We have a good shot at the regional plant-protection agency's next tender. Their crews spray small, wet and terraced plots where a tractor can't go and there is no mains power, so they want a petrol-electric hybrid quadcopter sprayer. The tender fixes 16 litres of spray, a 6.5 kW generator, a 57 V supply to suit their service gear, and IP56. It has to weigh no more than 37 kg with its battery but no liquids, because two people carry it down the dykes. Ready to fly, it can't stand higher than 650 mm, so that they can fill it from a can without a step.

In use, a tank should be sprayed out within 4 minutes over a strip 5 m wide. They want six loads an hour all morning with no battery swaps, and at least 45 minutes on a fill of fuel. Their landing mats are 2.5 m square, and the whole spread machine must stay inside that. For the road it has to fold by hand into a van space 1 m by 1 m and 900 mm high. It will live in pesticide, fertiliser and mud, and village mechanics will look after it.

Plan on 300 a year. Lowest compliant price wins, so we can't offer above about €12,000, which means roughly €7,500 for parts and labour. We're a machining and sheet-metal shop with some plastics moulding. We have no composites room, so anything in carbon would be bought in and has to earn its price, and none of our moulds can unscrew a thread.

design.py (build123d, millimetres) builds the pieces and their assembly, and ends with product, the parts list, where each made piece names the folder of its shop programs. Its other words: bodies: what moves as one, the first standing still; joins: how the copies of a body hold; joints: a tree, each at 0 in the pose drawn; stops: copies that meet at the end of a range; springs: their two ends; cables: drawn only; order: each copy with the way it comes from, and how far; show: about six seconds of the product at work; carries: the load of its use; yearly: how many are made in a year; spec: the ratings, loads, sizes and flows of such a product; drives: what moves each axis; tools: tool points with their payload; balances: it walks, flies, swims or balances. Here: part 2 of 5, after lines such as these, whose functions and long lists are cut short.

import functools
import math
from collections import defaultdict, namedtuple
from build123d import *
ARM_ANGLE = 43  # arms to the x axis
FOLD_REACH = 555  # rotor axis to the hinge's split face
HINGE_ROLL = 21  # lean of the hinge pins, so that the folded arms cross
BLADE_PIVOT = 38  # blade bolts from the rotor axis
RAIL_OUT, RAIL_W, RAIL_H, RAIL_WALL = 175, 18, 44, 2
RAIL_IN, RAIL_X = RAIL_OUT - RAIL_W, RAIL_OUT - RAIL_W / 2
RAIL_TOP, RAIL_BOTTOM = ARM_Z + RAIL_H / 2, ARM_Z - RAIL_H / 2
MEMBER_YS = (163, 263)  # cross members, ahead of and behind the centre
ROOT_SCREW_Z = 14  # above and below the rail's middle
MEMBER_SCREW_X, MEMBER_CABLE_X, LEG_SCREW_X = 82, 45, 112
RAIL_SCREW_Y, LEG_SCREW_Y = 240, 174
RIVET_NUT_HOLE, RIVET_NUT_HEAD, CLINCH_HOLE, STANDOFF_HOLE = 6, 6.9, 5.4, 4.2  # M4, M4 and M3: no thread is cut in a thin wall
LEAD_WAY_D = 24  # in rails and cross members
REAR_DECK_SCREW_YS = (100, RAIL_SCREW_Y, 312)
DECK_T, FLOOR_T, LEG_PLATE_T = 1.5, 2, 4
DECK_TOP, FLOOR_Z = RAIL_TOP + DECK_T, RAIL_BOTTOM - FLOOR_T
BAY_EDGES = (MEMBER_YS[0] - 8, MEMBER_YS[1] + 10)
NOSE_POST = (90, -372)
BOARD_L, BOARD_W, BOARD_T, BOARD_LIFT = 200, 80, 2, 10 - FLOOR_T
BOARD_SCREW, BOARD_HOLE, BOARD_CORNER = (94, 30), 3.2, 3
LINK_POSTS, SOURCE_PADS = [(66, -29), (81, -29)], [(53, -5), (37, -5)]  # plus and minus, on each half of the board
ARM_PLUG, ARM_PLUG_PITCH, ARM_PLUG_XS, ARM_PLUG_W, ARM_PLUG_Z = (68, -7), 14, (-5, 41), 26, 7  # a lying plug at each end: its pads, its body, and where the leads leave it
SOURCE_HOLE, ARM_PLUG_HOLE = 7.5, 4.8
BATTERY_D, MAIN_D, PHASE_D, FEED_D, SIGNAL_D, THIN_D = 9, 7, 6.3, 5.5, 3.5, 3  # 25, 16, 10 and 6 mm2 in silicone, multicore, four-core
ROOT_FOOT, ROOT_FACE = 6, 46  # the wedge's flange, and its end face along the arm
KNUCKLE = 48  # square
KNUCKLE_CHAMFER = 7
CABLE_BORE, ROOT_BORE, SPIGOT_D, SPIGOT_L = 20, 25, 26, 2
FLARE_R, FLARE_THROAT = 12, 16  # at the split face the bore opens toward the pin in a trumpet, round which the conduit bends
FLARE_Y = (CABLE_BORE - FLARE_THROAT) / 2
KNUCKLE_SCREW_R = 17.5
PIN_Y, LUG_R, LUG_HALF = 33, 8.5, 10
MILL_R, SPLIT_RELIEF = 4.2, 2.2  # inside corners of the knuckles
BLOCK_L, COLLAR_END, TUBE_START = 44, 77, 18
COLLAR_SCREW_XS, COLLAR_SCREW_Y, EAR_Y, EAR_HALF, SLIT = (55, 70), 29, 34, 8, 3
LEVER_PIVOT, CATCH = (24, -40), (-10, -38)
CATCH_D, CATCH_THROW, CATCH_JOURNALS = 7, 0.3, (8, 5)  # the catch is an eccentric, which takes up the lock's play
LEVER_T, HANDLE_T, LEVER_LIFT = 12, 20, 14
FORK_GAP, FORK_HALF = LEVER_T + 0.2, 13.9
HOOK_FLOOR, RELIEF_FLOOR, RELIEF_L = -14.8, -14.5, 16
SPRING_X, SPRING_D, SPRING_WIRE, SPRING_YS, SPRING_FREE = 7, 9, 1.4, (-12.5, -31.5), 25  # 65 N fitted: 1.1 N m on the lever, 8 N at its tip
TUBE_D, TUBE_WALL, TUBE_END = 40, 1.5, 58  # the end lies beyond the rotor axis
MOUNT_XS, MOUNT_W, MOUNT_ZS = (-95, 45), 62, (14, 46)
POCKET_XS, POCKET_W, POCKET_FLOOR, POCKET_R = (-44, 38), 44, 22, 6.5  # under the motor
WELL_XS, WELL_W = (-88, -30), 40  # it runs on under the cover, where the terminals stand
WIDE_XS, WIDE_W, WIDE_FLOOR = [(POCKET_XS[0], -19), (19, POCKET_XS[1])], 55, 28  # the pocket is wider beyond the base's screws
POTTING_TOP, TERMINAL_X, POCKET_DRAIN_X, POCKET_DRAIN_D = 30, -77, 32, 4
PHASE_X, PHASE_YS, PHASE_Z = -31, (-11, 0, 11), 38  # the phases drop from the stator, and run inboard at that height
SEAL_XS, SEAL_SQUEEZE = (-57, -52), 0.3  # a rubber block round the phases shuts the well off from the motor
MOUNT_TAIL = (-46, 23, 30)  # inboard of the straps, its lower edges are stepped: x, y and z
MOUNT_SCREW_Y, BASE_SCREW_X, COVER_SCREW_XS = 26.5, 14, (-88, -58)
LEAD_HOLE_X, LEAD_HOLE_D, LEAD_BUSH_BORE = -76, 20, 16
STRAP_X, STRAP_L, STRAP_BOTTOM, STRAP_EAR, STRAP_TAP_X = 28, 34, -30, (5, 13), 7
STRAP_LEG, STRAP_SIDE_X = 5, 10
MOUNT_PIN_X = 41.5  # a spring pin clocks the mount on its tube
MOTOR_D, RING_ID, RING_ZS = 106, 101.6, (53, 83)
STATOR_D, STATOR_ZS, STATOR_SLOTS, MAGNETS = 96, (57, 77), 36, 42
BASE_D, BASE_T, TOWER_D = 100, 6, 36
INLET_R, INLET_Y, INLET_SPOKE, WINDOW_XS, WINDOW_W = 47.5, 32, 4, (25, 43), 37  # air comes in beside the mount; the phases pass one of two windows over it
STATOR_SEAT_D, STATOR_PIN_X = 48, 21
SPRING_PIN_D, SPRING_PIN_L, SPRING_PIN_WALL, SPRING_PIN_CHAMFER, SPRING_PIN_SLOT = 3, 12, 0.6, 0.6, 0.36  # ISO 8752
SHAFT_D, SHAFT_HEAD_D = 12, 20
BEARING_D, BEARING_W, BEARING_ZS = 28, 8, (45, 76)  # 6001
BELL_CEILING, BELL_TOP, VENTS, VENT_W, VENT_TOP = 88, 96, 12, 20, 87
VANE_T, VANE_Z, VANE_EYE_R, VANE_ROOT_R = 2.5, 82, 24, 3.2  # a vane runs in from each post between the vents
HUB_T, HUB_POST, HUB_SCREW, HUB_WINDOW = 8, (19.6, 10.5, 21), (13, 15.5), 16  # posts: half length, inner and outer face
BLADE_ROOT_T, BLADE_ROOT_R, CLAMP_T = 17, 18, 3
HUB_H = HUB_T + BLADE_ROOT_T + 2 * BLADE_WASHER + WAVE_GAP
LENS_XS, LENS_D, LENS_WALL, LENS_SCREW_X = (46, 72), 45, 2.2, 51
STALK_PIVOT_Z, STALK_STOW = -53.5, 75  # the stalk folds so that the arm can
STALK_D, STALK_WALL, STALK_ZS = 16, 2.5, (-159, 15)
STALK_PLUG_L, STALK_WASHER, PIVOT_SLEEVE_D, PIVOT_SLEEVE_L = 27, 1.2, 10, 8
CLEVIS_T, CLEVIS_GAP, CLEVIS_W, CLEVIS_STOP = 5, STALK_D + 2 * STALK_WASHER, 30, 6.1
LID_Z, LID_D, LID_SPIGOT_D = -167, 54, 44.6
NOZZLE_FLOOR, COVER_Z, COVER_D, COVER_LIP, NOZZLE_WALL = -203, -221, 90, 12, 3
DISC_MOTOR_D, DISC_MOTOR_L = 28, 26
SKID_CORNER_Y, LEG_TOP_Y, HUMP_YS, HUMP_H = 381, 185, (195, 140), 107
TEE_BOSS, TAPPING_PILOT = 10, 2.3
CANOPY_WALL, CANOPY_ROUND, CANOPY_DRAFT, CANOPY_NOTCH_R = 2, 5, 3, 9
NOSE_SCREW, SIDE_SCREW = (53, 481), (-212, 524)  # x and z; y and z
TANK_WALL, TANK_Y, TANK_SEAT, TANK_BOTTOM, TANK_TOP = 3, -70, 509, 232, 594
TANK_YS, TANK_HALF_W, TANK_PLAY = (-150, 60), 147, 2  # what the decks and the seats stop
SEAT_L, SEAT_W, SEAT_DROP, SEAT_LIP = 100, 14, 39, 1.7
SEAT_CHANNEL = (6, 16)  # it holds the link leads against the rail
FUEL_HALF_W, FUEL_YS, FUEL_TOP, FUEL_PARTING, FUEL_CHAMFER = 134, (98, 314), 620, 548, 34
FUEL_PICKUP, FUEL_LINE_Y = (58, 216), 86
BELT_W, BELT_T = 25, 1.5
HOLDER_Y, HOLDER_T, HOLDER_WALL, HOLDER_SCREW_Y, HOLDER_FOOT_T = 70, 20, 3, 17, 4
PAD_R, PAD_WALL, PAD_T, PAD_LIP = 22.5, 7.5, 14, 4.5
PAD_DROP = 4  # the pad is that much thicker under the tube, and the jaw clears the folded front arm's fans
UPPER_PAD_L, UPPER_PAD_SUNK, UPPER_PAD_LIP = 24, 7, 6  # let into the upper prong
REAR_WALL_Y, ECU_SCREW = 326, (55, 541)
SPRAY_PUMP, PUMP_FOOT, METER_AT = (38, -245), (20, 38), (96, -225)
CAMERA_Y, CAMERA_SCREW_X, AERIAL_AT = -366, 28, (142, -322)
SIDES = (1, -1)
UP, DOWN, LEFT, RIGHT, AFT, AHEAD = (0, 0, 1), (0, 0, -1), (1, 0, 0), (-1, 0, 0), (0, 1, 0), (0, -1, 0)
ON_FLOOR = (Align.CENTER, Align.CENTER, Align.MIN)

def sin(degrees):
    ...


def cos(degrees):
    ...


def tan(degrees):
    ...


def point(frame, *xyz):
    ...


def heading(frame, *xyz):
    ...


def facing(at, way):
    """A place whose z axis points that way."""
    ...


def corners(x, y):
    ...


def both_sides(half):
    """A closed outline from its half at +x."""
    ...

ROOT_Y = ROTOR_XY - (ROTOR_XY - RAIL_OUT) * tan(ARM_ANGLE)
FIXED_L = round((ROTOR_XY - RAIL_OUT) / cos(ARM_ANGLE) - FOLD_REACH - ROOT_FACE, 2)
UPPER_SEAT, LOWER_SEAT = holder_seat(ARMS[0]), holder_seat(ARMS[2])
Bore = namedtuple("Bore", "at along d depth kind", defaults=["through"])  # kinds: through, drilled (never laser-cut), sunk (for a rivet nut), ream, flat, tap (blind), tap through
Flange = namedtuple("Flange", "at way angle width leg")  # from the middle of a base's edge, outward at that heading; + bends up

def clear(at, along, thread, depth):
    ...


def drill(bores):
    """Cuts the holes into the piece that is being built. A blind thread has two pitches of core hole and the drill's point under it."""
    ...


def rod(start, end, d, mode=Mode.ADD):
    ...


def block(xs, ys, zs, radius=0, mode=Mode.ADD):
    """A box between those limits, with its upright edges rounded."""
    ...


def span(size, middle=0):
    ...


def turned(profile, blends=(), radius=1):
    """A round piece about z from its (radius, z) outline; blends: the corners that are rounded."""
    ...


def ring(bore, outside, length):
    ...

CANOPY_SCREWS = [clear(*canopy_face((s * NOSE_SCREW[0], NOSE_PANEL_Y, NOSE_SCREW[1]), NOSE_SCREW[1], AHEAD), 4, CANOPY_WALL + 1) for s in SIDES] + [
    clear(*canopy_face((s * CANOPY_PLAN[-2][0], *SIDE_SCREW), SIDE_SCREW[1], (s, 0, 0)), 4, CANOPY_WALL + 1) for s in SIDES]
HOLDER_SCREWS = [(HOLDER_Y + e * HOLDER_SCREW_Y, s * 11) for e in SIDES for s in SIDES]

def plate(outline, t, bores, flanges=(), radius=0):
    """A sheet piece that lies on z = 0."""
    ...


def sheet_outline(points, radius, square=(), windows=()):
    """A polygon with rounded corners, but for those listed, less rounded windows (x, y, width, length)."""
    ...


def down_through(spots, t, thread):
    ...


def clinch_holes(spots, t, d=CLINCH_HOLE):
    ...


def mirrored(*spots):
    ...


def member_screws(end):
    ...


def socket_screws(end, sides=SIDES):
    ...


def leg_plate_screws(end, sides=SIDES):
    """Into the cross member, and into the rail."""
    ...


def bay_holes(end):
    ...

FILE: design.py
LEG_PLATE_HOLES = down_through(socket_screws(1, [1]) + leg_plate_screws(1, [1])[0], LEG_PLATE_T, 5) + down_through(leg_plate_screws(1, [1])[1], LEG_PLATE_T, 4)


def leg_plate_outline():
    inner, outer = (LEG_SCREW_X - 8, BAY_EDGES[0]), (RAIL_OUT, RAIL_SCREW_Y + 8)
    return sheet_outline([inner, (outer[0], inner[1]), outer, (RAIL_IN, outer[1]), (inner[0] + 8, LEG_TOP_Y + 16), (inner[0], LEG_TOP_Y)], 6)


def make_leg_plate():
    """Carries a leg's moment, 46 N m in a 2.5 g landing, into the rail and the cross member."""
    return plate(leg_plate_outline(), LEG_PLATE_T, LEG_PLATE_HOLES)


PUMP_SCREWS = mirrored(*[(SPRAY_PUMP[0] + x, SPRAY_PUMP[1] + y) for x, y in corners(*PUMP_FOOT)])
METER_TAB, METER_TAB_T, METER_PORT = 18, 3.5, 26
METER_SCREWS = mirrored(*[(METER_AT[0] + s * METER_TAB, METER_AT[1]) for s in SIDES])
FRONT_FLOOR_HOLES = (bay_holes(-1) + clinch_holes(PUMP_SCREWS + METER_SCREWS, FLOOR_T) + down_through([AERIAL_AT], FLOOR_T, 6)
                     + down_through(mirrored(NOSE_POST, (CAMERA_SCREW_X, CAMERA_Y)), FLOOR_T, 4))
REAR_FLOOR_HOLES = bay_holes(1)
NOSE_WINDOW = (0, -318, 70, 30)


def front_floor_outline():
    return sheet_outline(both_sides([(RAIL_OUT, -BAY_EDGES[0]), (RAIL_OUT, -296), (152, -346), (104, -388)]), 6, windows=[NOSE_WINDOW])


def make_front_floor():
    return plate(front_floor_outline(), FLOOR_T, FRONT_FLOOR_HOLES)


def rear_floor_outline():
    return sheet_outline(both_sides([(RAIL_OUT, BAY_EDGES[0]), (RAIL_OUT, BAY_EDGES[1])]), 6)


def make_rear_floor():
    return plate(rear_floor_outline(), FLOOR_T, REAR_FLOOR_HOLES)


def tab_start(screw, up):
    """Where a deck's bend begins, so that its leg lies against the canopy's inside at that screw."""
    inside = Vector(screw.at) + Vector(screw.along) * CANOPY_WALL
    out = Vector(-screw.along.X, -screw.along.Y, 0).normalized()
    axis_z = DECK_TOP + DECK_T if up else RAIL_TOP - DECK_T
    reach = 2 * DECK_T / cos(CANOPY_DRAFT) - (inside.Z - axis_z) * tan(CANOPY_DRAFT)
    return round(inside.dot(out) - reach, 2)


NOSE_BEND_Y, SIDE_BEND_X = -tab_start(CANOPY_SCREWS[0], False), tab_start(CANOPY_SCREWS[2], True)
NOSE_TAB_W, SIDE_TAB_W = 124, 20
FRONT_DECK_FLANGES = [Flange((0, NOSE_BEND_Y), -90, CANOPY_DRAFT - 90, NOSE_TAB_W, 30)] + [Flange((s * SIDE_BEND_X, SIDE_SCREW[0]), 90 - s * 90, 90 + CANOPY_DRAFT, SIDE_TAB_W, 24) for s in SIDES]
FRONT_DECK_HOLES = down_through(member_screws(-1), DECK_T, 5) + down_through(mirrored(NOSE_POST, (RAIL_X, -RAIL_SCREW_Y)), DECK_T, 4)
CANOPY_NUTS = [Bore(Vector(b.at) + Vector(b.along) * (CANOPY_WALL + DECK_T) - Vector(0, 0, RAIL_TOP), -Vector(b.along), CLINCH_HOLE, DECK_T + 1, "drilled") for b in CANOPY_SCREWS]
FRONT_DECK_HOLES += CANOPY_NUTS


def front_deck_outline():
    near, far = span(SIDE_TAB_W, SIDE_SCREW[0])[::-1]
    tab = [(SIDE_BEND_X, near), (SIDE_BEND_X, far), (NOSE_TAB_W / 2, NOSE_BEND_Y)]
    relief = lambda y, way: [(RAIL_OUT, y + way * 5), (SIDE_BEND_X - 4, y + way * 5), (SIDE_BEND_X - 4, y)]
    half = [(RAIL_OUT, TANK_YS[0] - TANK_PLAY), *relief(near, 1), *tab[:2], *relief(far, -1)[::-1], (RAIL_OUT, -296), (152, -346), (100, -392), (NOSE_TAB_W / 2, -402), tab[2]]
    return sheet_outline(both_sides(half), 1.5, square=tab, windows=[(0, -290, 110, 24)])


def make_front_deck():
    return plate(front_deck_outline(), DECK_T, FRONT_DECK_HOLES, FRONT_DECK_FLANGES, DECK_T)


REAR_WALL_W, REAR_DECK_FRONT = 170, 70
TANK_STOP_X, TANK_STOP_W, TANK_STOP_Y = 110, 50, TANK_YS[1] + TANK_PLAY + 2 * DECK_T
REAR_DECK_FLANGES = [Flange((0, REAR_WALL_Y), 90, 90, REAR_WALL_W, 62)] + [Flange((s * TANK_STOP_X, TANK_STOP_Y), -90, 90, TANK_STOP_W, 40) for s in SIDES]  # a tank that is turned round lands on these
FUEL_LIP_X, FUEL_LIP_W, FUEL_LIP_YS = FUEL_HALF_W - 1, 24, (132, 286)  # lips beside the fuel tank
REAR_DECK_FLANGES += [Flange((s * FUEL_LIP_X, y), 90 - s * 90, 90, FUEL_LIP_W, 14) for s in SIDES for y in FUEL_LIP_YS]
ECU_Y = REAR_WALL_Y + 2 * DECK_T
FUEL_BELT_YS = (FUEL_YS[0] - 3, FUEL_YS[1] + 3)
REAR_DECK_SCREWS = down_through(mirrored(*[(RAIL_X, y) for y in REAR_DECK_SCREW_YS]), DECK_T, 4)
ECU_SCREWS = [clear((s * ECU_SCREW[0], ECU_Y - DECK_T, ECU_SCREW[1] - RAIL_TOP), AFT, 4, DECK_T + 1) for s in SIDES]
FUEL_LINE_HOLE = Bore((MEMBER_CABLE_X, FUEL_LINE_Y, DECK_T), DOWN, LEAD_WAY_D, DECK_T + 1)
REAR_DECK_HOLES = REAR_DECK_SCREWS + ECU_SCREWS + [FUEL_LINE_HOLE]


def rear_deck_outline():
    wall, stop = (REAR_WALL_W / 2, REAR_WALL_Y), [(x, TANK_STOP_Y) for x in span(TANK_STOP_W, TANK_STOP_X)]
    half, square = [(stop[0][0], REAR_DECK_FRONT), *stop, (stop[1][0], REAR_DECK_FRONT), (RAIL_OUT, REAR_DECK_FRONT)], [wall, *stop]
    for near, far in (span(FUEL_LIP_W, y) for y in FUEL_LIP_YS):
        lip, relief = [(FUEL_LIP_X, near), (FUEL_LIP_X, far)], FUEL_LIP_X - 5
        half += [(RAIL_OUT, near - 5), (relief, near - 5), (relief, near), *lip, (relief, far), (relief, far + 5), (RAIL_OUT, far + 5)]
        square += lip
    half += [(RAIL_OUT, REAR_WALL_Y - 4), (wall[0], REAR_WALL_Y - 4), wall]
    return sheet_outline(both_sides(half), 2, square=square, windows=[(0, y, BELT_W + 1, 4) for y in FUEL_BELT_YS])


def make_rear_deck():
    return plate(rear_deck_outline(), DECK_T, REAR_DECK_HOLES, REAR_DECK_FLANGES, DECK_T)


def seat_section():
    """From the rail's inner top edge, x outward: a pad under the tank's shoulder, a guide beside its body, and a lip over its bead."""
    guide, top = TANK_HALF_W + TANK_PLAY - RAIL_IN, TANK_SEAT - RAIL_TOP
    with BuildSketch() as section:
        Polygon((0, 0), (SEAT_W, 0), (SEAT_W, top), (-2, top), (guide, -4), (guide, 7 - SEAT_DROP), (guide - SEAT_LIP, 2 - SEAT_DROP), (guide - SEAT_LIP, 1 - SEAT_DROP), (guide - SEAT_LIP + 1, -SEAT_DROP),
                (0, -SEAT_DROP), align=None)
        with Locations((0, -RAIL_H / 2)):
            RectangleRounded(2 * SEAT_CHANNEL[0], SEAT_CHANNEL[1], 2, mode=Mode.SUBTRACT)
    return section.sketch


def make_tank_seat():
    with BuildPart() as seat:
        extrude(seat_section(), amount=SEAT_L / 2, both=True)
    return seat.part


def make_distribution_board():
    with BuildPart() as board:
        block(span(BOARD_L), span(BOARD_W), (0, BOARD_T), BOARD_CORNER)
        drill([Bore((x, y, BOARD_T), DOWN, BOARD_HOLE, BOARD_T + 1) for x, y in corners(*BOARD_SCREW)])
        pins = [(ARM_PLUG[0], y) for y in span(ARM_PLUG_PITCH, ARM_PLUG[1])]
        drill([Bore((x, y, BOARD_T), DOWN, d, BOARD_T + 1) for pads, d in ((SOURCE_PADS, SOURCE_HOLE), (pins, ARM_PLUG_HOLE)) for x, y in mirrored(*pads)])
    return board.part


# ================================================================ Arm hinge
KNUCKLE_SCREWS = [(KNUCKLE_SCREW_R * cos(a), KNUCKLE_SCREW_R * sin(a)) for a in range(45, 360, 90)]
ROOT_END = Rot(0, 0, -ARM_ANGLE) * Pos(ROOT_FACE, 0, 0)  # the wedge's end face; x along the arm
ROOT_FOOT_YS = (ROOT_Y - MEMBER_YS[1] - 8, ROOT_Y - MEMBER_YS[0] + 8)
ROOT_HOLES = [clear((ROOT_FOOT, ROOT_Y - y, s * ROOT_SCREW_Z), RIGHT, 5, ROOT_FOOT + 1) for y in MEMBER_YS for s in SIDES]
ROOT_TAPS = [Bore(point(ROOT_END * Rot(HINGE_ROLL, 0, 0), 0, y, z), heading(ROOT_END, *RIGHT), 5, 11, "tap") for y, z in KNUCKLE_SCREWS]


@functools.cache
def make_arm_root_a():
    """The wedge of the front left and, turned over, the rear left arm. Its foot lies on x = 0."""
    near, far = point(ROOT_END, 0, KNUCKLE / 2, 0), point(ROOT_END, 0, -KNUCKLE / 2, 0)
    heel = near.Y + (near.X - ROOT_FOOT) * tan(ARM_ANGLE)
    with BuildPart() as root:
        with BuildSketch() as plan:
            Polygon((0, ROOT_FOOT_YS[0]), (ROOT_FOOT, ROOT_FOOT_YS[0]), (ROOT_FOOT, far.Y), (far.X, far.Y), (near.X, near.Y), (ROOT_FOOT, heel), (ROOT_FOOT, ROOT_FOOT_YS[1]),
                    (0, ROOT_FOOT_YS[1]), align=None)
            fillet([v for v in plan.vertices() if v.X == ROOT_FOOT and abs(v.Y - heel) < 0.01], 7)
            fillet([v for v in plan.vertices() if v.X == ROOT_FOOT and abs(v.Y - far.Y) < 0.01], 1)
        extrude(amount=RAIL_H / 2, both=True)
        rod(point(ROOT_END, 1, 0, 0), point(ROOT_END, -62, 0, 0), ROOT_BORE, Mode.SUBTRACT)
        rod(point(ROOT_END, 1, 0, 0), point(ROOT_END, -SPIGOT_L - 0.5, 0, 0), SPIGOT_D + 0.1, Mode.SUBTRACT)
        drill(ROOT_HOLES + ROOT_TAPS)
    return root.part


def make_arm_root_b():
    with BuildPart() as root:
        add(make_arm_root_a())
        mirror(about=Plane.XY, mode=Mode.REPLACE)
    return root.part


def knuckle_body(xs):
    h, c = KNUCKLE / 2, KNUCKLE_CHAMFER
    with BuildPart() as body:
        with BuildSketch(Plane.YZ.offset(xs[0])):
            Polygon((h, -h), (h, h), (c - h, h), (-h, h - c), (-h, c - h), (c - h, -h), align=None)
        extrude(amount=xs[1] - xs[0])
    return body.part


def lug(centre, radius, feet, zs, blend=None):
    """A round-ended lug that stands on a knuckle's side between the two feet. A foot at the centre's x runs into the split face's relief; blend: the foot that is rounded."""
    side = math.copysign(KNUCKLE / 2, centre[1])
    sign, flanks = math.copysign(1, side), []
    for x, turn in zip(feet, (1, -1)):
        reach = Vector(x - centre[0], side - centre[1])
        flank = Vector(centre) + reach.normalized().rotate(Axis.Z, -turn * sign * math.degrees(math.acos(radius / reach.length))) * radius
        flanks.append(relief_centre(turn * -1)[:2] if x == centre[0] else tuple(flank)[:2])
    points = [(feet[0], side), (feet[1], side), flanks[1], centre, flanks[0]]
    with BuildPart() as piece:
        with BuildSketch(Plane.XY.offset(zs[0])) as outline:
            with Locations(centre):
                Circle(radius)
            Polygon(*(points if side > 0 else points[::-1]), align=None)
            with Locations((sum(feet) / 2 + (2 if blend else 0), side - sign)):
                Rectangle(feet[1] - feet[0] + (4 if blend else 0), 2)
            if blend:
                fillet([v for v in outline.vertices() if math.dist((v.X, v.Y), (blend, side)) < 0.01], MILL_R)
        extrude(amount=zs[1] - zs[0])
    return piece.part


def relief_centre(way):
    """The groove that lets the cutter under a hinge lug; way: +1 on the fixed knuckle."""
    return way * SPLIT_RELIEF, PIN_Y - math.sqrt((LUG_R + MILL_R) ** 2 - SPLIT_RELIEF ** 2), 0


def split_relief(way):
    x, y, _ = relief_centre(way)
    rod((x, y, -KNUCKLE), (x, y, KNUCKLE), 2 * MILL_R, Mode.SUBTRACT)


def flare(way):
    """The trumpet in the split face; way: into the knuckle."""
    mouth = FLARE_THROAT / 2 + FLARE_R
    with BuildPart() as cutter:
        with BuildSketch(Plane.XZ):
            Rectangle(mouth, FLARE_R, align=Align.MIN)
            with Locations((mouth, FLARE_R)):
                Circle(FLARE_R, mode=Mode.SUBTRACT)
        revolve(axis=Axis.Z)
    add(cutter.part.moved(Plane((0, FLARE_Y, 0), x_dir=AHEAD, z_dir=way).location), mode=Mode.SUBTRACT)


FIXED_HOLES = [b for y, z in KNUCKLE_SCREWS for b in (clear((0, y, z), RIGHT, 5, FIXED_L + 1), Bore((0, y, z), RIGHT, 9.5, FIXED_L - 10, "flat"))]
FIXED_HOLES += [Bore((0, 0, 0), RIGHT, CABLE_BORE, FIXED_L + SPIGOT_L + 1)]
HINGE_SHOULDER, HINGE_WASHER = 40, 1.6
HINGE_SEAT, FORK_LUG, CATCH_AXIS = KNUCKLE / 2 + HINGE_WASHER - HINGE_SHOULDER, FORK_HALF - FORK_GAP / 2, (CATCH[0], CATCH[1] + CATCH_THROW)
FIXED_PIN_HOLES = [Bore((0, PIN_Y, KNUCKLE / 2), DOWN, 8.02, KNUCKLE / 2 - HINGE_SEAT, "flat"), Bore((0, PIN_Y, HINGE_SEAT), DOWN, 6, KNUCKLE / 2 + HINGE_SEAT + 1, "tap through"),
                   *(Bore((*CATCH_AXIS, z), DOWN, d + 0.04, FORK_LUG + 1, "ream") for z, d in zip((FORK_HALF, -FORK_GAP / 2), CATCH_JOURNALS))]


def make_fixed_knuckle():
    with BuildPart() as knuckle:
        add(knuckle_body((-FIXED_L, 0)))
        add(turned([(0, 0), (SPIGOT_D / 2, 0), (SPIGOT_D / 2, SPIGOT_L - 0.5), (SPIGOT_D / 2 - 0.5, SPIGOT_L), (0, SPIGOT_L)]).moved(facing((-FIXED_L, 0, 0), RIGHT)))
        for s in SIDES:
            add(lug((0, PIN_Y), LUG_R, (-FIXED_L, 0), sorted((s * (LUG_HALF + 0.1), s * KNUCKLE / 2))))
        add(lug(CATCH_AXIS, 8, (-FIXED_L, 0), span(2 * FORK_HALF)))
        split_relief(1)
        block((-FIXED_L - 3, 1), (-50, HOOK_FLOOR), span(FORK_GAP), mode=Mode.SUBTRACT)  # room for the lever's hook
        drill(FIXED_HOLES + FIXED_PIN_HOLES)
        flare(RIGHT)
    return knuckle.part


TUBE_SPIGOT_D, COLLAR_SET_X = TUBE_D - 0.2, 30  # the tube's end is turned to its seat; the set screws pin it where it is least bent
TUBE_SEAT_D = TUBE_SPIGOT_D + 0.05
ARM_PIN_HOLES = [Bore((0, PIN_Y, LUG_HALF), DOWN, 10, 2 * LUG_HALF + 1, "ream"), Bore((*LEVER_PIVOT, FORK_HALF), DOWN, 6.05, FORK_LUG + 1),
                 Bore((*LEVER_PIVOT, -FORK_GAP / 2), DOWN, 5, FORK_LUG + 1, "tap through")]
COLLAR_HOLES = [b for x in COLLAR_SCREW_XS for b in (clear((x, COLLAR_SCREW_Y, EAR_HALF), DOWN, 4, EAR_HALF), Bore((x, COLLAR_SCREW_Y, -SLIT / 2), DOWN, 4, EAR_HALF, "tap through"))]
COLLAR_SETS = [Bore((COLLAR_SET_X, 0, s * KNUCKLE / 2), (0, 0, -s), 5, 5, "tap through") for s in SIDES]
SPRING_SEAT = Bore((SPRING_X + 1, RELIEF_FLOOR, 0), AFT, SPRING_D + 2.5, SPRING_YS[0] - RELIEF_FLOOR, "flat")  # the spring follows the lifted lever

def make_arm_knuckle():
    with BuildPart() as knuckle:
        add(knuckle_body((0, BLOCK_L)))
        with BuildSketch(Plane.YZ.offset(BLOCK_L)) as collar:
            Circle(KNUCKLE / 2)
            Rectangle(EAR_Y, 2 * EAR_HALF, align=(Align.MIN, Align.CENTER))
            fillet([v for v in collar.vertices() if 20 < v.X < 24 and abs(v.Y) > 1], MILL_R)
        extrude(amount=COLLAR_END - BLOCK_L)
        add(lug((0, PIN_Y), LUG_R, (0, 30), span(2 * LUG_HALF), 30))
        add(lug(LEVER_PIVOT, 8, (0, 39), span(2 * FORK_HALF), 39))
        split_relief(-1)
        block((-1, BLOCK_L), (-50, -KNUCKLE / 2), span(FORK_GAP), mode=Mode.SUBTRACT)
        with BuildSketch(Plane.XZ.offset(-RELIEF_FLOOR)):  # room for the lifted hook
            RectangleRounded(2 * RELIEF_L, FORK_GAP, MILL_R)
        extrude(amount=10, mode=Mode.SUBTRACT)
        add(turned([(0, -1), (CABLE_BORE / 2, -1), (CABLE_BORE / 2, TUBE_START), (TUBE_SEAT_D / 2, TUBE_START), (TUBE_SEAT_D / 2, COLLAR_END - 0.5), (TUBE_SEAT_D / 2 + 0.5, COLLAR_END),
                    (0, COLLAR_END)]).rotate(Axis.Y, 90), mode=Mode.SUBTRACT)
        with BuildSketch(Plane.XZ.offset(-TUBE_D / 2 + 1)):  # the collar's slit
            with Locations((COLLAR_END, 0)):
                SlotCenterToCenter(2 * (COLLAR_END - BLOCK_L - 4), SLIT)
        extrude(amount=-EAR_Y, mode=Mode.SUBTRACT)
        drill(ARM_PIN_HOLES + COLLAR_HOLES + COLLAR_SETS + [SPRING_SEAT])
        flare(LEFT)
    return knuckle.part


HOOK_R = math.dist(LEVER_PIVOT, CATCH) + CATCH_D / 2 + 0.02  # the hook's face is struck about the pivot: its load, 2.6 kN at full thrust, can't lift it
HOOK_WAY, HOOK_LAP, HOOK_SEAT_R = math.degrees(math.atan2(CATCH[1] - LEVER_PIVOT[1], CATCH[0] - LEVER_PIVOT[0])), 6.5, CATCH_D / 2 + 0.5
HOOK_ENTRY, HOOK_RAMP = (2.5, 0.5), [(-27, -27.5), (-27, -29), (-21.5, -37)]  # the jaw's chamfer, in degrees and mm; the nose, which rides over the catch as the arm is swung open
LEVER_TIP, HANDLE_XS, LEVER_BACK = 158, (46, 170), -24.5
HANDLE_POCKET, HANDLE_WALL = ((50, 100), -35), 3  # its length and its floor, from the arm's side
LEVER_HOLES = [Bore((*LEVER_PIVOT, LEVER_T / 2), DOWN, 6.05, LEVER_T + 1, "ream")]
LEVER_SPRING_SEAT = Bore((SPRING_X, LEVER_BACK, 0), AHEAD, SPRING_D + 0.5, LEVER_BACK - SPRING_YS[1], "flat")


def on_hook(along, across=0, turn=0):
    """A point from the lever's pivot, along the line to the catch."""
    return tuple(point(Location((*LEVER_PIVOT, 0), (0, 0, HOOK_WAY + turn)), along, across, 0))[:2]


def make_lock_lever():
    jaw, face, throat = on_hook(HOOK_R, turn=HOOK_LAP - HOOK_ENTRY[0]), on_hook(HOOK_R), on_hook(HOOK_R - 2 * HOOK_SEAT_R)
    entry, tip = (on_hook(HOOK_R + out, turn=HOOK_LAP) for out in (HOOK_ENTRY[1], HOOK_ENTRY[1] + 1.2))
    heel = (-17.8, LEVER_BACK)  # lifted, it stops on the fixed knuckle
    with BuildPart() as lever:
        with BuildSketch() as outline:
            with BuildLine():
                RadiusArc(jaw, face, HOOK_R)
                ThreePointArc(face, on_hook(HOOK_R - HOOK_SEAT_R, -HOOK_SEAT_R), throat)
                Polyline(throat, (-2, -43), (18, -47), (32, -47), (60, -44), (120, -36), (LEVER_TIP - 10, -34), (LEVER_TIP - 2, -38), (LEVER_TIP, -34), (150, -27), (84, -27), (76, -24.05),
                         (36, -24.05), (22, -27), (9, -27), (4, LEVER_BACK), heel, *HOOK_RAMP, tip, entry, jaw)
            make_face()
            fillet([v for v in outline.vertices() if v.X == LEVER_TIP - 10], 6)  # under the finger
        extrude(amount=HANDLE_T / 2, both=True)
        for s in SIDES:
            block((-30, HANDLE_XS[0]), (-60, 0), (s * LEVER_T / 2, s * HANDLE_T), mode=Mode.SUBTRACT)
        with BuildSketch(Plane.XZ.offset(-HANDLE_POCKET[1])):
            with Locations((sum(HANDLE_POCKET[0]) / 2, 0)):
                RectangleRounded(HANDLE_POCKET[0][1] - HANDLE_POCKET[0][0], HANDLE_T - 2 * HANDLE_WALL, 5.5)
        extrude(amount=-15, mode=Mode.SUBTRACT)
        drill(LEVER_HOLES + [LEVER_SPRING_SEAT])
    return lever.part


CATCH_ZS, CATCH_THREAD = (-FORK_LUG - 7.2, FORK_GAP + 0.4, FORK_GAP + FORK_LUG + 7), 9  # tip, end of the waist, top
CATCH_TAIL = [(CATCH_JOURNALS[1] / 2 - 0.5, CATCH_ZS[0]), (CATCH_JOURNALS[1] / 2, CATCH_ZS[0] + 0.5), (CATCH_JOURNALS[1] / 2, 0)]
CATCH_TOMMY = Bore((CATCH_JOURNALS[0] / 2, 0, CATCH_ZS[2] - 3.5), RIGHT, 3, CATCH_JOURNALS[0] + 1)


def make_catch_pin():
    """Its waist seats on the lower lug at z = 0. A tommy bar turns it until the hook is tight, and its nut locks it."""
    with BuildPart() as pin:
        add(turned([(0, CATCH_ZS[0]), *CATCH_TAIL, (0, 0)]))
        rod((0, -CATCH_THROW, 0), (0, -CATCH_THROW, CATCH_ZS[1]), CATCH_D)
        rod((0, 0, CATCH_ZS[1]), (0, 0, CATCH_ZS[2]), CATCH_JOURNALS[0])
        drill([CATCH_TOMMY])
    return pin.part


def make_lock_spring():
    return ring(SPRING_D - 2 * SPRING_WIRE, SPRING_D, SPRING_YS[0] - SPRING_YS[1])


TUBE_XS = (TUBE_START - FOLD_REACH, TUBE_END)
TUBE_HOLES = [Bore((LEAD_HOLE_X, 0, TUBE_D / 2), DOWN, LEAD_HOLE_D, 6), Bore((LENS_SCREW_X, 0, -TUBE_D / 2), UP, 7, 4)]
TUBE_HOLES += [Bore((LENS_SCREW_X, s * TUBE_D / 2, 0), (0, -s, 0), TAPPING_PILOT, 3) for s in SIDES]
TUBE_HOLES += [Bore(point(f, 0, 0, TUBE_D / 2), heading(f, *DOWN), 5.1, 3)  # for the collar's set screws, on a left or a right hinge
               for f in (Pos(COLLAR_SET_X - FOLD_REACH, 0, 0) * Rot(s * HINGE_ROLL + turn, 0, 0) for s in SIDES for turn in (0, 180))]
TUBE_HOLES += [clear((e * STRAP_X + x, y, 0), (0, -y / abs(y), 0), 4, 3) for e in SIDES for x, y in corners(STRAP_SIDE_X, TUBE_D / 2)]
TUBE_HOLES += [Bore((MOUNT_PIN_X, 0, TUBE_D / 2), DOWN, SPRING_PIN_D + 0.1, 3)]
CORD_PIN_HOLE = Bore((-STRAP_X, TUBE_D / 2, 0), AHEAD, SPRING_PIN_D, TUBE_D + 1)  # the shock cord's anchor, under a strap
TUBE_HOLES += [CORD_PIN_HOLE]
TUBE_SPIGOT = [(TUBE_SPIGOT_D / 2 - 0.4, TUBE_XS[0]), (TUBE_SPIGOT_D / 2, TUBE_XS[0] + 0.4), (TUBE_SPIGOT_D / 2, COLLAR_END + 1 - FOLD_REACH), (TUBE_D / 2, COLLAR_END + 4 - FOLD_REACH)]


def make_arm_tube():
    with BuildPart() as tube:
        bore = TUBE_D / 2 - TUBE_WALL
        add(turned([(bore, TUBE_XS[0]), *TUBE_SPIGOT, (TUBE_D / 2, TUBE_XS[1]), (bore, TUBE_XS[1])]).rotate(Axis.Y, 90))
        drill(TUBE_HOLES)
    return tube.part


HOLDER_DRAFT, UPPER_SEAT_R, LOWER_SEAT_R = 1, 24.2, PAD_R + PAD_WALL
HOLDER_HOLES = [clear((HOLDER_FOOT_T, z, y - HOLDER_Y), RIGHT, 4, HOLDER_FOOT_T + 1) for y, z in HOLDER_SCREWS]


def seat_frame(seat, lead):
    """A seat's centre, that far out from where the tube stops; x is the way out."""
    return Location((seat[0], seat[1], 0), (0, 0, seat[2])) * Pos(lead, 0, 0)


UPPER_JAW, LOWER_JAW = seat_frame(UPPER_SEAT, 2.75), seat_frame(LOWER_SEAT, 1)


def holder_outline():
    up, low = (lambda x, y: tuple(point(UPPER_JAW, x, y, 0))[:2]), (lambda x, y: tuple(point(LOWER_JAW, x, y - PAD_DROP, 0))[:2])
    r, q = UPPER_SEAT_R, LOWER_SEAT_R
    with BuildSketch() as outline:
        with BuildLine():
            Polyline(up(0, r), up(0, r + UPPER_PAD_SUNK), up(26, r + UPPER_PAD_SUNK), up(28, r + UPPER_PAD_SUNK + 8), up(-14, r + UPPER_PAD_SUNK + 11), up(-r - 10, 14), (28, 66), (0, RAIL_H / 2), (0, -RAIL_H / 2), (26, -58), low(-q - 6, -22), low(-12, -q - 9),
                     low(24, -q - 8.5), low(22, -q), low(0, -q))
            ThreePointArc(low(0, -q), low(-q, 0), low(0, q))
            Polyline(low(0, q), low(22, q), low(24, q + 8.5), low(-12, q + 8.5), (30, -12), (30, 12), (52, 52), up(-6, -r - 6), up(-2, -r))
            ThreePointArc(up(-2, -r), up(-r, 0), up(0, r))
        make_face()
    return outline.sketch


def holder_ribs():
    """Centre lines of the ribs across the holder's web."""
    return [((0, 34), (50, 20)), ((14, 56), (56, 36)), ((30, 80), (70, 56)), ((0, -26), (40, -10)), ((14, -54), (68, -17)), ((0, 0), (40, 0)), ((38, -80), (80, -23)),
            ((16, -19), (16, 29)), ((16, 29), (69, 102)), ((16, -19), (76, -76))]


def blunt(face, radius=1.1):
    """The face with its sharp tips rounded off."""
    return Face(face.outer_wire().offset_2d(-radius).offset_2d(radius))


def make_arm_holder():
    """Lies flat: x out from the rail, y up. A rim and ribs stand on both faces of a web."""
    outline = holder_outline()
    with BuildSketch() as bays:
        add(offset(outline, -HOLDER_WALL, kind=Kind.INTERSECTION, mode=Mode.PRIVATE))
        for a, b in holder_ribs():
            SlotCenterPoint(((a[0] + b[0]) / 2, (a[1] + b[1]) / 2), b, 2.2, mode=Mode.SUBTRACT)
    pockets = [blunt(f) for f in bays.sketch.faces() if f.area / f.outer_wire().length > 1.7]
    with BuildPart() as half:
        extrude(outline, amount=HOLDER_T / 2, dir=UP, taper=HOLDER_DRAFT)
        for pocket in pockets:
            core = extrude(pocket, amount=(HOLDER_T - HOLDER_WALL) / 2, dir=UP, taper=HOLDER_DRAFT, mode=Mode.PRIVATE)
            add(core.mirror(Plane.XY.offset(HOLDER_T / 4)), mode=Mode.SUBTRACT)
        add(holder_foot())
    with BuildPart() as holder:
        add([half.part, half.part.mirror(Plane.XY)])
        drill(HOLDER_HOLES)
    return holder.part


def holder_foot():
    """One half of the foot; its seat is left square by a slide."""
    reach = HOLDER_SCREW_Y + 7
    lean = reach * tan(0.6)
    with BuildPart() as foot:
        for z, less in ((0, 0), (reach, lean)):
            with BuildSketch(Plane.XY.offset(z)):
                Rectangle(HOLDER_FOOT_T + HOLDER_SCREW_Y * tan(0.6) - less, RAIL_H - 2 - 2 * less, align=(Align.MIN, Align.CENTER))
        loft()
    return foot.part


def make_holder_pad():
    r, (bottom, top) = PAD_R, span(2 * LOWER_SEAT_R, -PAD_DROP)
    with BuildPart() as pad:
        with BuildSketch():
            with BuildLine():
                ThreePointArc((0, top), (-LOWER_SEAT_R, -PAD_DROP), (0, bottom))
                Polyline((0, bottom), (21, bottom), (21, -r - 1), (14, -r + PAD_LIP), (9, -r + PAD_LIP), (0, -r))  # the lips close behind the tube
                ThreePointArc((0, -r), (-r, 0), (0, r))
                Polyline((0, r), (9, r - PAD_LIP), (14, r - PAD_LIP), (21, r + 1), (21, top), (0, top))
            make_face()
        extrude(amount=PAD_T / 2, dir=UP, taper=HOLDER_DRAFT)
        mirror(about=Plane.XY)
    return pad.part


def make_upper_pad():
    """Its lip closes behind a front arm's tube."""
    r = UPPER_SEAT_R
    with BuildPart() as pad:
        with BuildSketch():
            Polygon((0, r + UPPER_PAD_SUNK), (0, r - 1), (10, r - UPPER_PAD_LIP), (13, r - UPPER_PAD_LIP), (UPPER_PAD_L, r + 1), (UPPER_PAD_L, r + UPPER_PAD_SUNK), align=None)
        extrude(amount=PAD_T / 2, dir=UP, taper=HOLDER_DRAFT)
        mirror(about=Plane.XY)
    return pad.part


# ================================================================ Rotor drive
MOUNT_TOP = MOUNT_ZS[1]
BASE_SCREW_SEAT = MOUNT_ZS[0] + 13
COVER_SCREWS = [(x, s * MOUNT_SCREW_Y) for x in COVER_SCREW_XS for s in SIDES]
MOUNT_TOP_HOLES = [Bore((x, y, MOUNT_TOP), DOWN, 3, 7, "tap") for x, y in COVER_SCREWS] + [Bore((LEAD_HOLE_X, 0, POCKET_FLOOR), DOWN, LEAD_HOLE_D, 6)]
MOUNT_DRAINS = [Bore((x, y, POTTING_TOP + POCKET_DRAIN_D / 2), (0, -y / abs(y), 0), POCKET_DRAIN_D, (MOUNT_W - WIDE_W) / 2 + 1) for x, y in corners(POCKET_DRAIN_X, MOUNT_W / 2)]
MOUNT_UNDER_HOLES = [Bore((x, y, MOUNT_ZS[0]), UP, 4, 10, "tap") for x, y in corners(STRAP_X, MOUNT_SCREW_Y)]
MOUNT_UNDER_HOLES += [b for x, y in corners(BASE_SCREW_X, MOUNT_SCREW_Y) for b in (clear((x, y, MOUNT_ZS[0]), UP, 3, 33), Bore((x, y, MOUNT_ZS[0]), UP, 6, BASE_SCREW_SEAT - MOUNT_ZS[0], "flat"))]
MOUNT_PIN_HOLE = Bore((MOUNT_PIN_X, 0, TUBE_D / 2), UP, SPRING_PIN_D, SPRING_PIN_L - 3, "flat")
MOUNT_POCKETS = [(WELL_XS, WELL_W, POCKET_FLOOR), (POCKET_XS, POCKET_W, POCKET_FLOOR), *((xs, WIDE_W, WIDE_FLOOR) for xs in WIDE_XS)]  # the speed controller's room


def mount_section():
    with BuildSketch() as section:
        with Locations((0, sum(MOUNT_ZS) / 2)):
            RectangleRounded(MOUNT_W, MOUNT_ZS[1] - MOUNT_ZS[0], 1)
        Circle(TUBE_D / 2, mode=Mode.SUBTRACT)
    return section.sketch


def make_motor_mount():
    with BuildPart() as mount:
        extrude(Plane.YZ.offset(MOUNT_XS[0]) * mount_section(), amount=MOUNT_XS[1] - MOUNT_XS[0], dir=LEFT)
        for xs, width, floor in MOUNT_POCKETS:
            block(xs, span(width), (floor, MOUNT_TOP + 1), POCKET_R, Mode.SUBTRACT)
        for s in SIDES:
            block((MOUNT_XS[0] - 8, MOUNT_TAIL[0]), (s * MOUNT_TAIL[1], s * (MOUNT_W / 2 + 8)), (MOUNT_ZS[0] - 1, MOUNT_TAIL[2]), POCKET_R, Mode.SUBTRACT)
        drill(MOUNT_TOP_HOLES + MOUNT_UNDER_HOLES + MOUNT_DRAINS + [MOUNT_PIN_HOLE])
    return mount.part


STRAP_HOLES = [clear((0, s * MOUNT_SCREW_Y, STRAP_EAR[1]), DOWN, 4, STRAP_EAR[1] - STRAP_EAR[0] + 1) for s in SIDES]
STRAP_HOLES += [Bore((s * STRAP_TAP_X, 0, STRAP_BOTTOM), UP, 4, 11, "tap through") for s in SIDES]
STRAP_SIDE_TAPS = [Bore((x, y, 0), (0, -y / abs(y), 0), 4, STRAP_LEG + 1, "tap through") for x, y in corners(STRAP_SIDE_X, TUBE_D / 2 + STRAP_LEG)]
STRAP_SEATS = [Bore((0, s * MOUNT_SCREW_Y, -13), UP, 8, STRAP_EAR[0] + 13, "flat") for s in SIDES]  # for the screws' heads


def strap_section():
    """At the screws' 1.5 kN the legs bear 60 MPa."""
    outer = TUBE_D / 2 + STRAP_LEG
    with BuildSketch() as section:
        Polygon(*both_sides([(9, STRAP_BOTTOM), (17.5, -15), (outer, -5), (outer, STRAP_EAR[0]), (MOUNT_W / 2, STRAP_EAR[0]), (MOUNT_W / 2, STRAP_EAR[1])]), align=None)
        fillet([v for v in section.vertices() if math.dist((abs(v.X), v.Y), (outer, STRAP_EAR[0])) < 0.01], 1)
        Circle(TUBE_D / 2, mode=Mode.SUBTRACT)
        Rectangle(TUBE_D, 40, align=(Align.CENTER, Align.MIN), mode=Mode.SUBTRACT)
    return section.sketch


def make_motor_strap():
    with BuildPart() as strap:
        extrude(Plane.YZ * strap_section(), amount=STRAP_L / 2, both=True)
        drill(STRAP_HOLES + STRAP_SIDE_TAPS + STRAP_SEATS)
    return strap.part


ESC_COVER_WALL, ESC_FLANGE_T, ESC_DOME, ESC_DOME_H = 2.5, 3, ((-91, -61), 42), 14
ESC_RIB_XS, ESC_RIB_T, ESC_RIB_H = (ESC_DOME[0][1] - 2, -54), 1.8, 9  # the step toward the motor: ribs that press the gasket on the phase seal
COVER_GASKET_XS, COVER_GASKET_W, COVER_GASKET_T, COVER_GASKET_SEAT = (-92.5, SEAL_XS[1]), 46, 1.5, 1.2  # the cover lands on the mount when its gasket is squeezed by 20%
COVER_GASKET_WINDOW = ((WELL_XS[0], SEAL_XS[0]), WELL_W - 1)


def rounded_plan(xs, width, radius):
    """A rounded rectangle between those limits, about y = 0."""
    with BuildSketch() as plan:
        with Locations((sum(xs) / 2, 0)):
            RectangleRounded(xs[1] - xs[0], width, radius)
    return plan.sketch


def esc_cover_room():
    (start, end), width = ESC_DOME
    with BuildPart() as room:
        extrude(rounded_plan((start + ESC_COVER_WALL, end - ESC_COVER_WALL), width - 2 * ESC_COVER_WALL, 2), amount=ESC_DOME_H - ESC_COVER_WALL, taper=3)
        fillet(room.edges().group_by(Axis.Z)[-1], 1)
        extrude(rounded_plan((COVER_GASKET_XS[0] - 0.3, COVER_GASKET_XS[1] + 0.3), COVER_GASKET_W + 0.6, 5.3), amount=COVER_GASKET_SEAT)
    return room.part


ESC_COVER_HOLES = down_through(COVER_SCREWS, ESC_FLANGE_T, 3)


def make_controller_cover():
    with BuildPart() as cover:
        with BuildSketch():
            add(rounded_plan((MOUNT_XS[0], -BASE_D / 2 + 7), MOUNT_W, 2))
            Circle(BASE_D / 2 + 0.3, mode=Mode.SUBTRACT)
        extrude(amount=ESC_FLANGE_T)
        extrude(rounded_plan(*ESC_DOME, 4.5), amount=ESC_DOME_H, taper=3)
        fillet(cover.edges().group_by(Axis.Z)[-1], 1 + ESC_COVER_WALL)
        with BuildSketch(Plane.XY.offset(ESC_FLANGE_T)):
            with Locations(*((ESC_RIB_XS[0], y) for y in PHASE_YS)):
                Rectangle(ESC_RIB_XS[1] - ESC_RIB_XS[0], ESC_RIB_T, align=(Align.MIN, Align.CENTER))
        extrude(amount=ESC_RIB_H - ESC_FLANGE_T, taper=1)
        add(esc_cover_room(), mode=Mode.SUBTRACT)
        drill(ESC_COVER_HOLES)
    return cover.part


def cover_gasket_outline():
    with BuildSketch() as outline:
        add(rounded_plan(COVER_GASKET_XS, COVER_GASKET_W, 5))
        add(rounded_plan(*COVER_GASKET_WINDOW, POCKET_R), mode=Mode.SUBTRACT)
    return outline.sketch


def make_cover_gasket():
    return plate(cover_gasket_outline(), COVER_GASKET_T, [])


SEAL_T = SEAL_XS[1] - SEAL_XS[0]
SEAL_HOLES = [Bore((y, PHASE_Z, SEAL_T), DOWN, PHASE_D - SEAL_SQUEEZE, SEAL_T + 1) for y in PHASE_YS]


def phase_seal_outline():
    """Lies flat: x across the mount, y up."""
    with BuildSketch() as outline:
        with Locations((0, (POTTING_TOP - SEAL_SQUEEZE + MOUNT_TOP) / 2)):
            Rectangle(WELL_W + 2 * SEAL_SQUEEZE, MOUNT_TOP - POTTING_TOP + SEAL_SQUEEZE)
    return outline.sketch


def make_phase_seal():
    """It is threaded on the phases before their lugs are crimped, and lifts out with the motor."""
    return plate(phase_seal_outline(), SEAL_T, SEAL_HOLES)


TOWER_TOP = BEARING_ZS[1] + BEARING_W
BASE_OUTSIDE = [(POCKET_W / 2 - 0.6, 44), (POCKET_W / 2 - 0.1, 44.5), (POCKET_W / 2 - 0.1, MOUNT_TOP), (BASE_D / 2, MOUNT_TOP), (BASE_D / 2, MOUNT_TOP + BASE_T),
                (STATOR_SEAT_D / 2, MOUNT_TOP + BASE_T), (STATOR_SEAT_D / 2, STATOR_ZS[0]), (TOWER_D / 2 - 0.02, STATOR_ZS[0]), (TOWER_D / 2 - 0.02, TOWER_TOP - 0.5), (TOWER_D / 2 - 0.52, TOWER_TOP)]
SEAT_R = (BEARING_D - 0.02) / 2  # N7
BASE_INSIDE = [(SEAT_R + 0.5, TOWER_TOP), (SEAT_R, TOWER_TOP - 0.5), (SEAT_R, BEARING_ZS[1]), (12, BEARING_ZS[1]), (12, BEARING_ZS[0] + BEARING_W),
               (SEAT_R, BEARING_ZS[0] + BEARING_W), (SEAT_R, 44.5), (SEAT_R + 0.5, 44)]
STATOR_PIN_HOLE = Bore((STATOR_PIN_X, 0, STATOR_ZS[0]), DOWN, SPRING_PIN_D, SPRING_PIN_L / 2 + 1, "flat")
BASE_HOLES = [Bore((x, y, MOUNT_TOP + BASE_T), DOWN, 3, BASE_T + 1, "tap through") for x, y in corners(BASE_SCREW_X, MOUNT_SCREW_Y)] + [STATOR_PIN_HOLE]


def base_windows():
    with BuildSketch() as windows:
        Circle(INLET_R)
        Rectangle(BASE_D, 2 * INLET_Y, mode=Mode.SUBTRACT)
        Rectangle(INLET_SPOKE, BASE_D, mode=Mode.SUBTRACT)
        fillet(windows.vertices(), VANE_ROOT_R)
        for s in SIDES:
            add(rounded_plan(sorted(s * x for x in WINDOW_XS), WINDOW_W, MILL_R))
    return windows.sketch


def make_stator_base():
    with BuildPart() as base:
        add(turned(BASE_OUTSIDE + BASE_INSIDE))
        extrude(Plane.XY.offset(MOUNT_TOP) * base_windows(), amount=BASE_T, dir=UP, mode=Mode.SUBTRACT)
        drill(BASE_HOLES)
    return base.part


BELL_SPIGOT_Z, BELL_ROOM_R, BELL_DRAIN_R = RING_ZS[1] - 4, 48, 40
BELL_OUTSIDE = [(RING_ID / 2 - 0.52, BELL_SPIGOT_Z), (RING_ID / 2 - 0.02, BELL_SPIGOT_Z + 0.5), (RING_ID / 2 - 0.02, RING_ZS[1]), (MOTOR_D / 2, RING_ZS[1]), (MOTOR_D / 2, 89), (MOTOR_D / 2 - 2, 90.5), (25, BELL_TOP)]
BELL_INSIDE = [(SHAFT_D / 2 + 0.5, BELL_TOP), (SHAFT_D / 2, BELL_TOP - 0.5), (SHAFT_D / 2, BELL_CEILING), (VANE_EYE_R, BELL_CEILING), (VANE_EYE_R, VANE_Z), (BELL_ROOM_R, VANE_Z), (BELL_ROOM_R, BELL_SPIGOT_Z)]
BELL_HOLES = [Bore((x, y, BELL_TOP), DOWN, 4, BELL_TOP - BELL_CEILING + 1, "tap through") for x, y in corners(*HUB_SCREW)]
BELL_HOLES += [Bore((x, y, BELL_TOP - 2), DOWN, 4, BELL_TOP - BELL_CEILING) for x, y in corners(BELL_DRAIN_R * cos(60), BELL_DRAIN_R * sin(60))]  # they drain the crown


def bell_passages():
    """The rooms between the vanes."""
    with BuildSketch() as passages:
        Circle(BELL_ROOM_R)
        Circle(VANE_EYE_R - 6, mode=Mode.SUBTRACT)
        with PolarLocations(BELL_ROOM_R / 2 + 1, VENTS, 180 / VENTS):
            Rectangle(BELL_ROOM_R, VANE_T, mode=Mode.SUBTRACT)
        fillet([v for v in passages.vertices() if math.hypot(v.X, v.Y) > VANE_EYE_R], VANE_ROOT_R)
    return passages.sketch


def make_motor_bell():
    """At 3000 rpm its vanes draw 7 L/s through the stator: with the outside, 12 W/K, or 28 K for a loaded hover's 340 W."""
    with BuildPart() as bell:
        add(turned(BELL_OUTSIDE + BELL_INSIDE))
        extrude(Plane.XY.offset(VANE_Z) * bell_passages(), amount=BELL_CEILING - VANE_Z, dir=UP, mode=Mode.SUBTRACT)
        with Locations((0, 0, BELL_SPIGOT_Z - 1)):
            with PolarLocations(RING_ID / 2, VENTS):
                Box(12, VENT_W, VENT_TOP - BELL_SPIGOT_Z + 1, align=ON_FLOOR, mode=Mode.SUBTRACT)
        drill(BELL_HOLES)
    return bell.part


SHAFT_END, SHAFT_PRESS_D, SHAFT_HEAD_T = BEARING_ZS[0] + 0.5, SHAFT_D + 0.04, 3
SHAFT_PROFILE = [(SHAFT_D / 2 - 0.5, SHAFT_END), (SHAFT_D / 2, SHAFT_END + 0.5), (SHAFT_D / 2, BELL_CEILING - 2), (SHAFT_PRESS_D / 2, BELL_CEILING - 1), (SHAFT_PRESS_D / 2, BELL_TOP),
                 (SHAFT_HEAD_D / 2, BELL_TOP), (SHAFT_HEAD_D / 2, BELL_TOP + SHAFT_HEAD_T)]
SHAFT_TAP = Bore((0, 0, SHAFT_END), UP, 5, 12, "tap")


def make_motor_shaft():
    with BuildPart() as shaft:
        add(turned([(0, SHAFT_END), *SHAFT_PROFILE, (0, BELL_TOP + SHAFT_HEAD_T)]))
        drill([SHAFT_TAP])
    return shaft.part


HUB_END_R = 15
HUB_HOLES = [clear((x, y, HUB_H), DOWN, 4, HUB_H + 1) for x, y in corners(*HUB_SCREW)] + [Bore((s * BLADE_PIVOT, 0, HUB_T), DOWN, 8, HUB_T + 1, "tap through") for s in SIDES]
HUB_HOLES += [Bore((0, 0, HUB_T), DOWN, SHAFT_HEAD_D + 0.1, HUB_T + 1)]


def hub_outline():
    half, _, wide = HUB_POST
    reach = Vector(half - BLADE_PIVOT, wide)
    x, y, _ = Vector(BLADE_PIVOT, 0) + reach.normalized().rotate(Axis.Z, -math.degrees(math.acos(HUB_END_R / reach.length))) * HUB_END_R
    with BuildSketch() as outline:
        with Locations(*mirrored((BLADE_PIVOT, 0))):
            Circle(HUB_END_R)
        Polygon(*both_sides([(half, -wide), (x, -y), (x, y), (half, wide)]), align=None)
    return outline.sketch


def make_blade_hub():
    with BuildPart() as hub:
        extrude(hub_outline(), amount=HUB_T, dir=UP)
        for a, b in corners(1, 1):
            block((a * HUB_WINDOW / 2, a * HUB_POST[0]), (b * HUB_POST[1], b * HUB_POST[2]), (HUB_T, HUB_H))  # the posts stop the folding blades
        drill(HUB_HOLES)
    return hub.part


CLAMP_HOLES = down_through(corners(*HUB_SCREW), CLAMP_T, 4) + down_through(mirrored((BLADE_PIVOT, 0)), CLAMP_T, 8) + [Bore((0, 0, CLAMP_T), DOWN, 14, CLAMP_T + 1)]


def make_blade_clamp():
    return plate(hub_outline(), CLAMP_T, CLAMP_HOLES)


LENS_L, LENS_TAB_W, LENS_TAB, LENS_RIBS = LENS_XS[1] - LENS_XS[0], 17, 33, 12
LENS_SCREW_Z = LENS_SCREW_X - LENS_XS[0]
LENS_HOLES = [clear((0, s * LENS_D / 2, LENS_SCREW_Z), (0, -s, 0), 3, 4) for s in SIDES] + [Bore((LENS_TAB, 0, LENS_SCREW_Z), RIGHT, 6, 4)]


def lens_body(wall=0):
    """z runs out along the arm, and the cable nose points to +x."""
    r, top = LENS_D / 2 - wall, LENS_L - wall
    with BuildPart() as body:
        step, crown = [(r - 0.2, 16 - wall), (r - 2.5, 17.5 - wall)], (r - 3, top)
        add(turned([(0, 0), (r, 0), *step, crown, (0, top)], [crown], 3.5 - wall))
        with BuildSketch():
            RectangleRounded(LENS_TAB - wall, LENS_TAB_W - 2 * wall, 4 - wall, align=(Align.MIN, Align.CENTER))
        extrude(amount=14 - wall, taper=1)
        if not wall:
            with BuildSketch(Plane.XY.offset(15)):  # ribs round the crown
                with PolarLocations(r - 2.3, LENS_RIBS, 180 / LENS_RIBS):
                    Rectangle(3.4, 1.6)
            extrude(amount=7, taper=1)
    return body.part


def make_light_lens():
    with BuildPart() as lens:
        add(lens_body())
        add(lens_body(LENS_WALL), mode=Mode.SUBTRACT)
        drill(LENS_HOLES)
    return lens.part


# ================================================================ Nozzle
CLEVIS_TOP = STRAP_BOTTOM - STALK_PIVOT_Z
CLEVIS_SCREW_X = STRAP_X - STRAP_TAP_X
CLEVIS_HOLES = [clear((s * CLEVIS_SCREW_X, 0, CLEVIS_TOP - CLEVIS_T), UP, 4, CLEVIS_T + 1) for s in SIDES]
CLEVIS_PIVOT = [Bore((0, s * CLEVIS_W / 2, 0), (0, -s, 0), d, (CLEVIS_W - CLEVIS_GAP) / 2 + 1) for s, d in zip(SIDES, (5.1, PIVOT_SLEEVE_D + 0.1))]


def make_stalk_clevis():
    with BuildPart() as clevis:
        block(span(56), span(CLEVIS_W), (CLEVIS_TOP - CLEVIS_T, CLEVIS_TOP), 5)
        block((-14, 10), span(CLEVIS_W), (-9, CLEVIS_TOP - CLEVIS_T))
        block(span(40), span(CLEVIS_GAP), (-10, CLEVIS_STOP), mode=Mode.SUBTRACT)
        block((-STALK_D / 2 - 0.05, 20), span(CLEVIS_GAP), (0, CLEVIS_TOP - CLEVIS_T), 3.2, Mode.SUBTRACT)  # what is left stops the stalk both ways
        drill(CLEVIS_HOLES + CLEVIS_PIVOT)
    return clevis.part


STALK_LEAD_Z = -28
STALK_HOLES = [Bore((0, STALK_D / 2, 0), AHEAD, 5.1, STALK_D + 1), Bore((STALK_D / 2, 0, STALK_LEAD_Z), RIGHT, 7, 5)]


def make_stalk():
    with BuildPart() as stalk:
        with BuildSketch(Plane.XY.offset(STALK_ZS[0])):
            Circle(STALK_D / 2)
            Circle(STALK_D / 2 - STALK_WALL, mode=Mode.SUBTRACT)
        extrude(amount=STALK_ZS[1] - STALK_ZS[0])
        drill(STALK_HOLES)
    return stalk.part


STALK_PLUG_D, STALK_PLUG_ZS = STALK_D - 2 * STALK_WALL - 0.1, (STALK_ZS[1] - STALK_PLUG_L, STALK_ZS[1])
STALK_PLUG_HOLE = Bore((0, STALK_PLUG_D / 2, 0), AHEAD, STALK_HOLES[0].d, STALK_PLUG_D + 1)


def make_stalk_plug():
    """Fills the tube where the pivot squeezes it and the stops strike it."""
    with BuildPart() as plug:
        rod((0, 0, STALK_PLUG_ZS[0]), (0, 0, STALK_PLUG_ZS[1]), STALK_PLUG_D)
        drill([STALK_PLUG_HOLE])
    return plug.part


LID_TOP, LID_SPIGOT_END, LID_BOTTOM, LID_SOCKET_D, LID_SCREW_Z = STALK_ZS[0] + 30, LID_Z - 9, NOZZLE_FLOOR + 3, 24, LID_Z - 4.5
JACKET_R, JACKET_WALL = DISC_MOTOR_D / 2 + 0.1, 2.4  # a jacket with heat paste takes the disc motor's 18 W to the lid and the stalk, 2 K a watt

LID_OUTSIDE = [(JACKET_R + JACKET_WALL, LID_BOTTOM), (JACKET_R + JACKET_WALL, LID_SPIGOT_END), (LID_SPIGOT_D / 2 - 0.5, LID_SPIGOT_END), (LID_SPIGOT_D / 2, LID_SPIGOT_END + 0.5), (LID_SPIGOT_D / 2, LID_Z),
               (LID_D / 2, LID_Z), (LID_D / 2, LID_Z + 3), (LID_SOCKET_D / 2, LID_Z + 5), (LID_SOCKET_D / 2, LID_TOP - 1), (LID_SOCKET_D / 2 - 1, LID_TOP)]
LID_INSIDE = [(STALK_D / 2 + 0.55, LID_TOP), (STALK_D / 2 + 0.05, LID_TOP - 0.5), (STALK_D / 2 + 0.05, STALK_ZS[0]), (5.5, STALK_ZS[0]), (5.5, LID_Z - 1), (JACKET_R, LID_Z - 1), (JACKET_R, LID_BOTTOM + 0.5),
              (JACKET_R + 0.5, LID_BOTTOM)]
LID_SET_Z = LID_TOP - 14
LID_HOLES = [Bore((0, s * LID_SPIGOT_D / 2, LID_SCREW_Z), (0, -s, 0), 3, 9.2, "tap through") for s in SIDES] + [Bore((0, LID_SOCKET_D / 2, LID_SET_Z), AHEAD, 4, 5, "tap through")]


def make_nozzle_lid():
    with BuildPart() as lid:
        add(turned(LID_OUTSIDE + LID_INSIDE))
        drill(LID_HOLES)
    return lid.part


HOUSING_R, HOUSING_UNDER = 25.3, NOZZLE_FLOOR - NOZZLE_WALL
HOUSING_TOP_ROOM = [(LID_SPIGOT_D / 2 + 0.2, LID_Z), (LID_SPIGOT_D / 2 - 0.15, NOZZLE_FLOOR)]
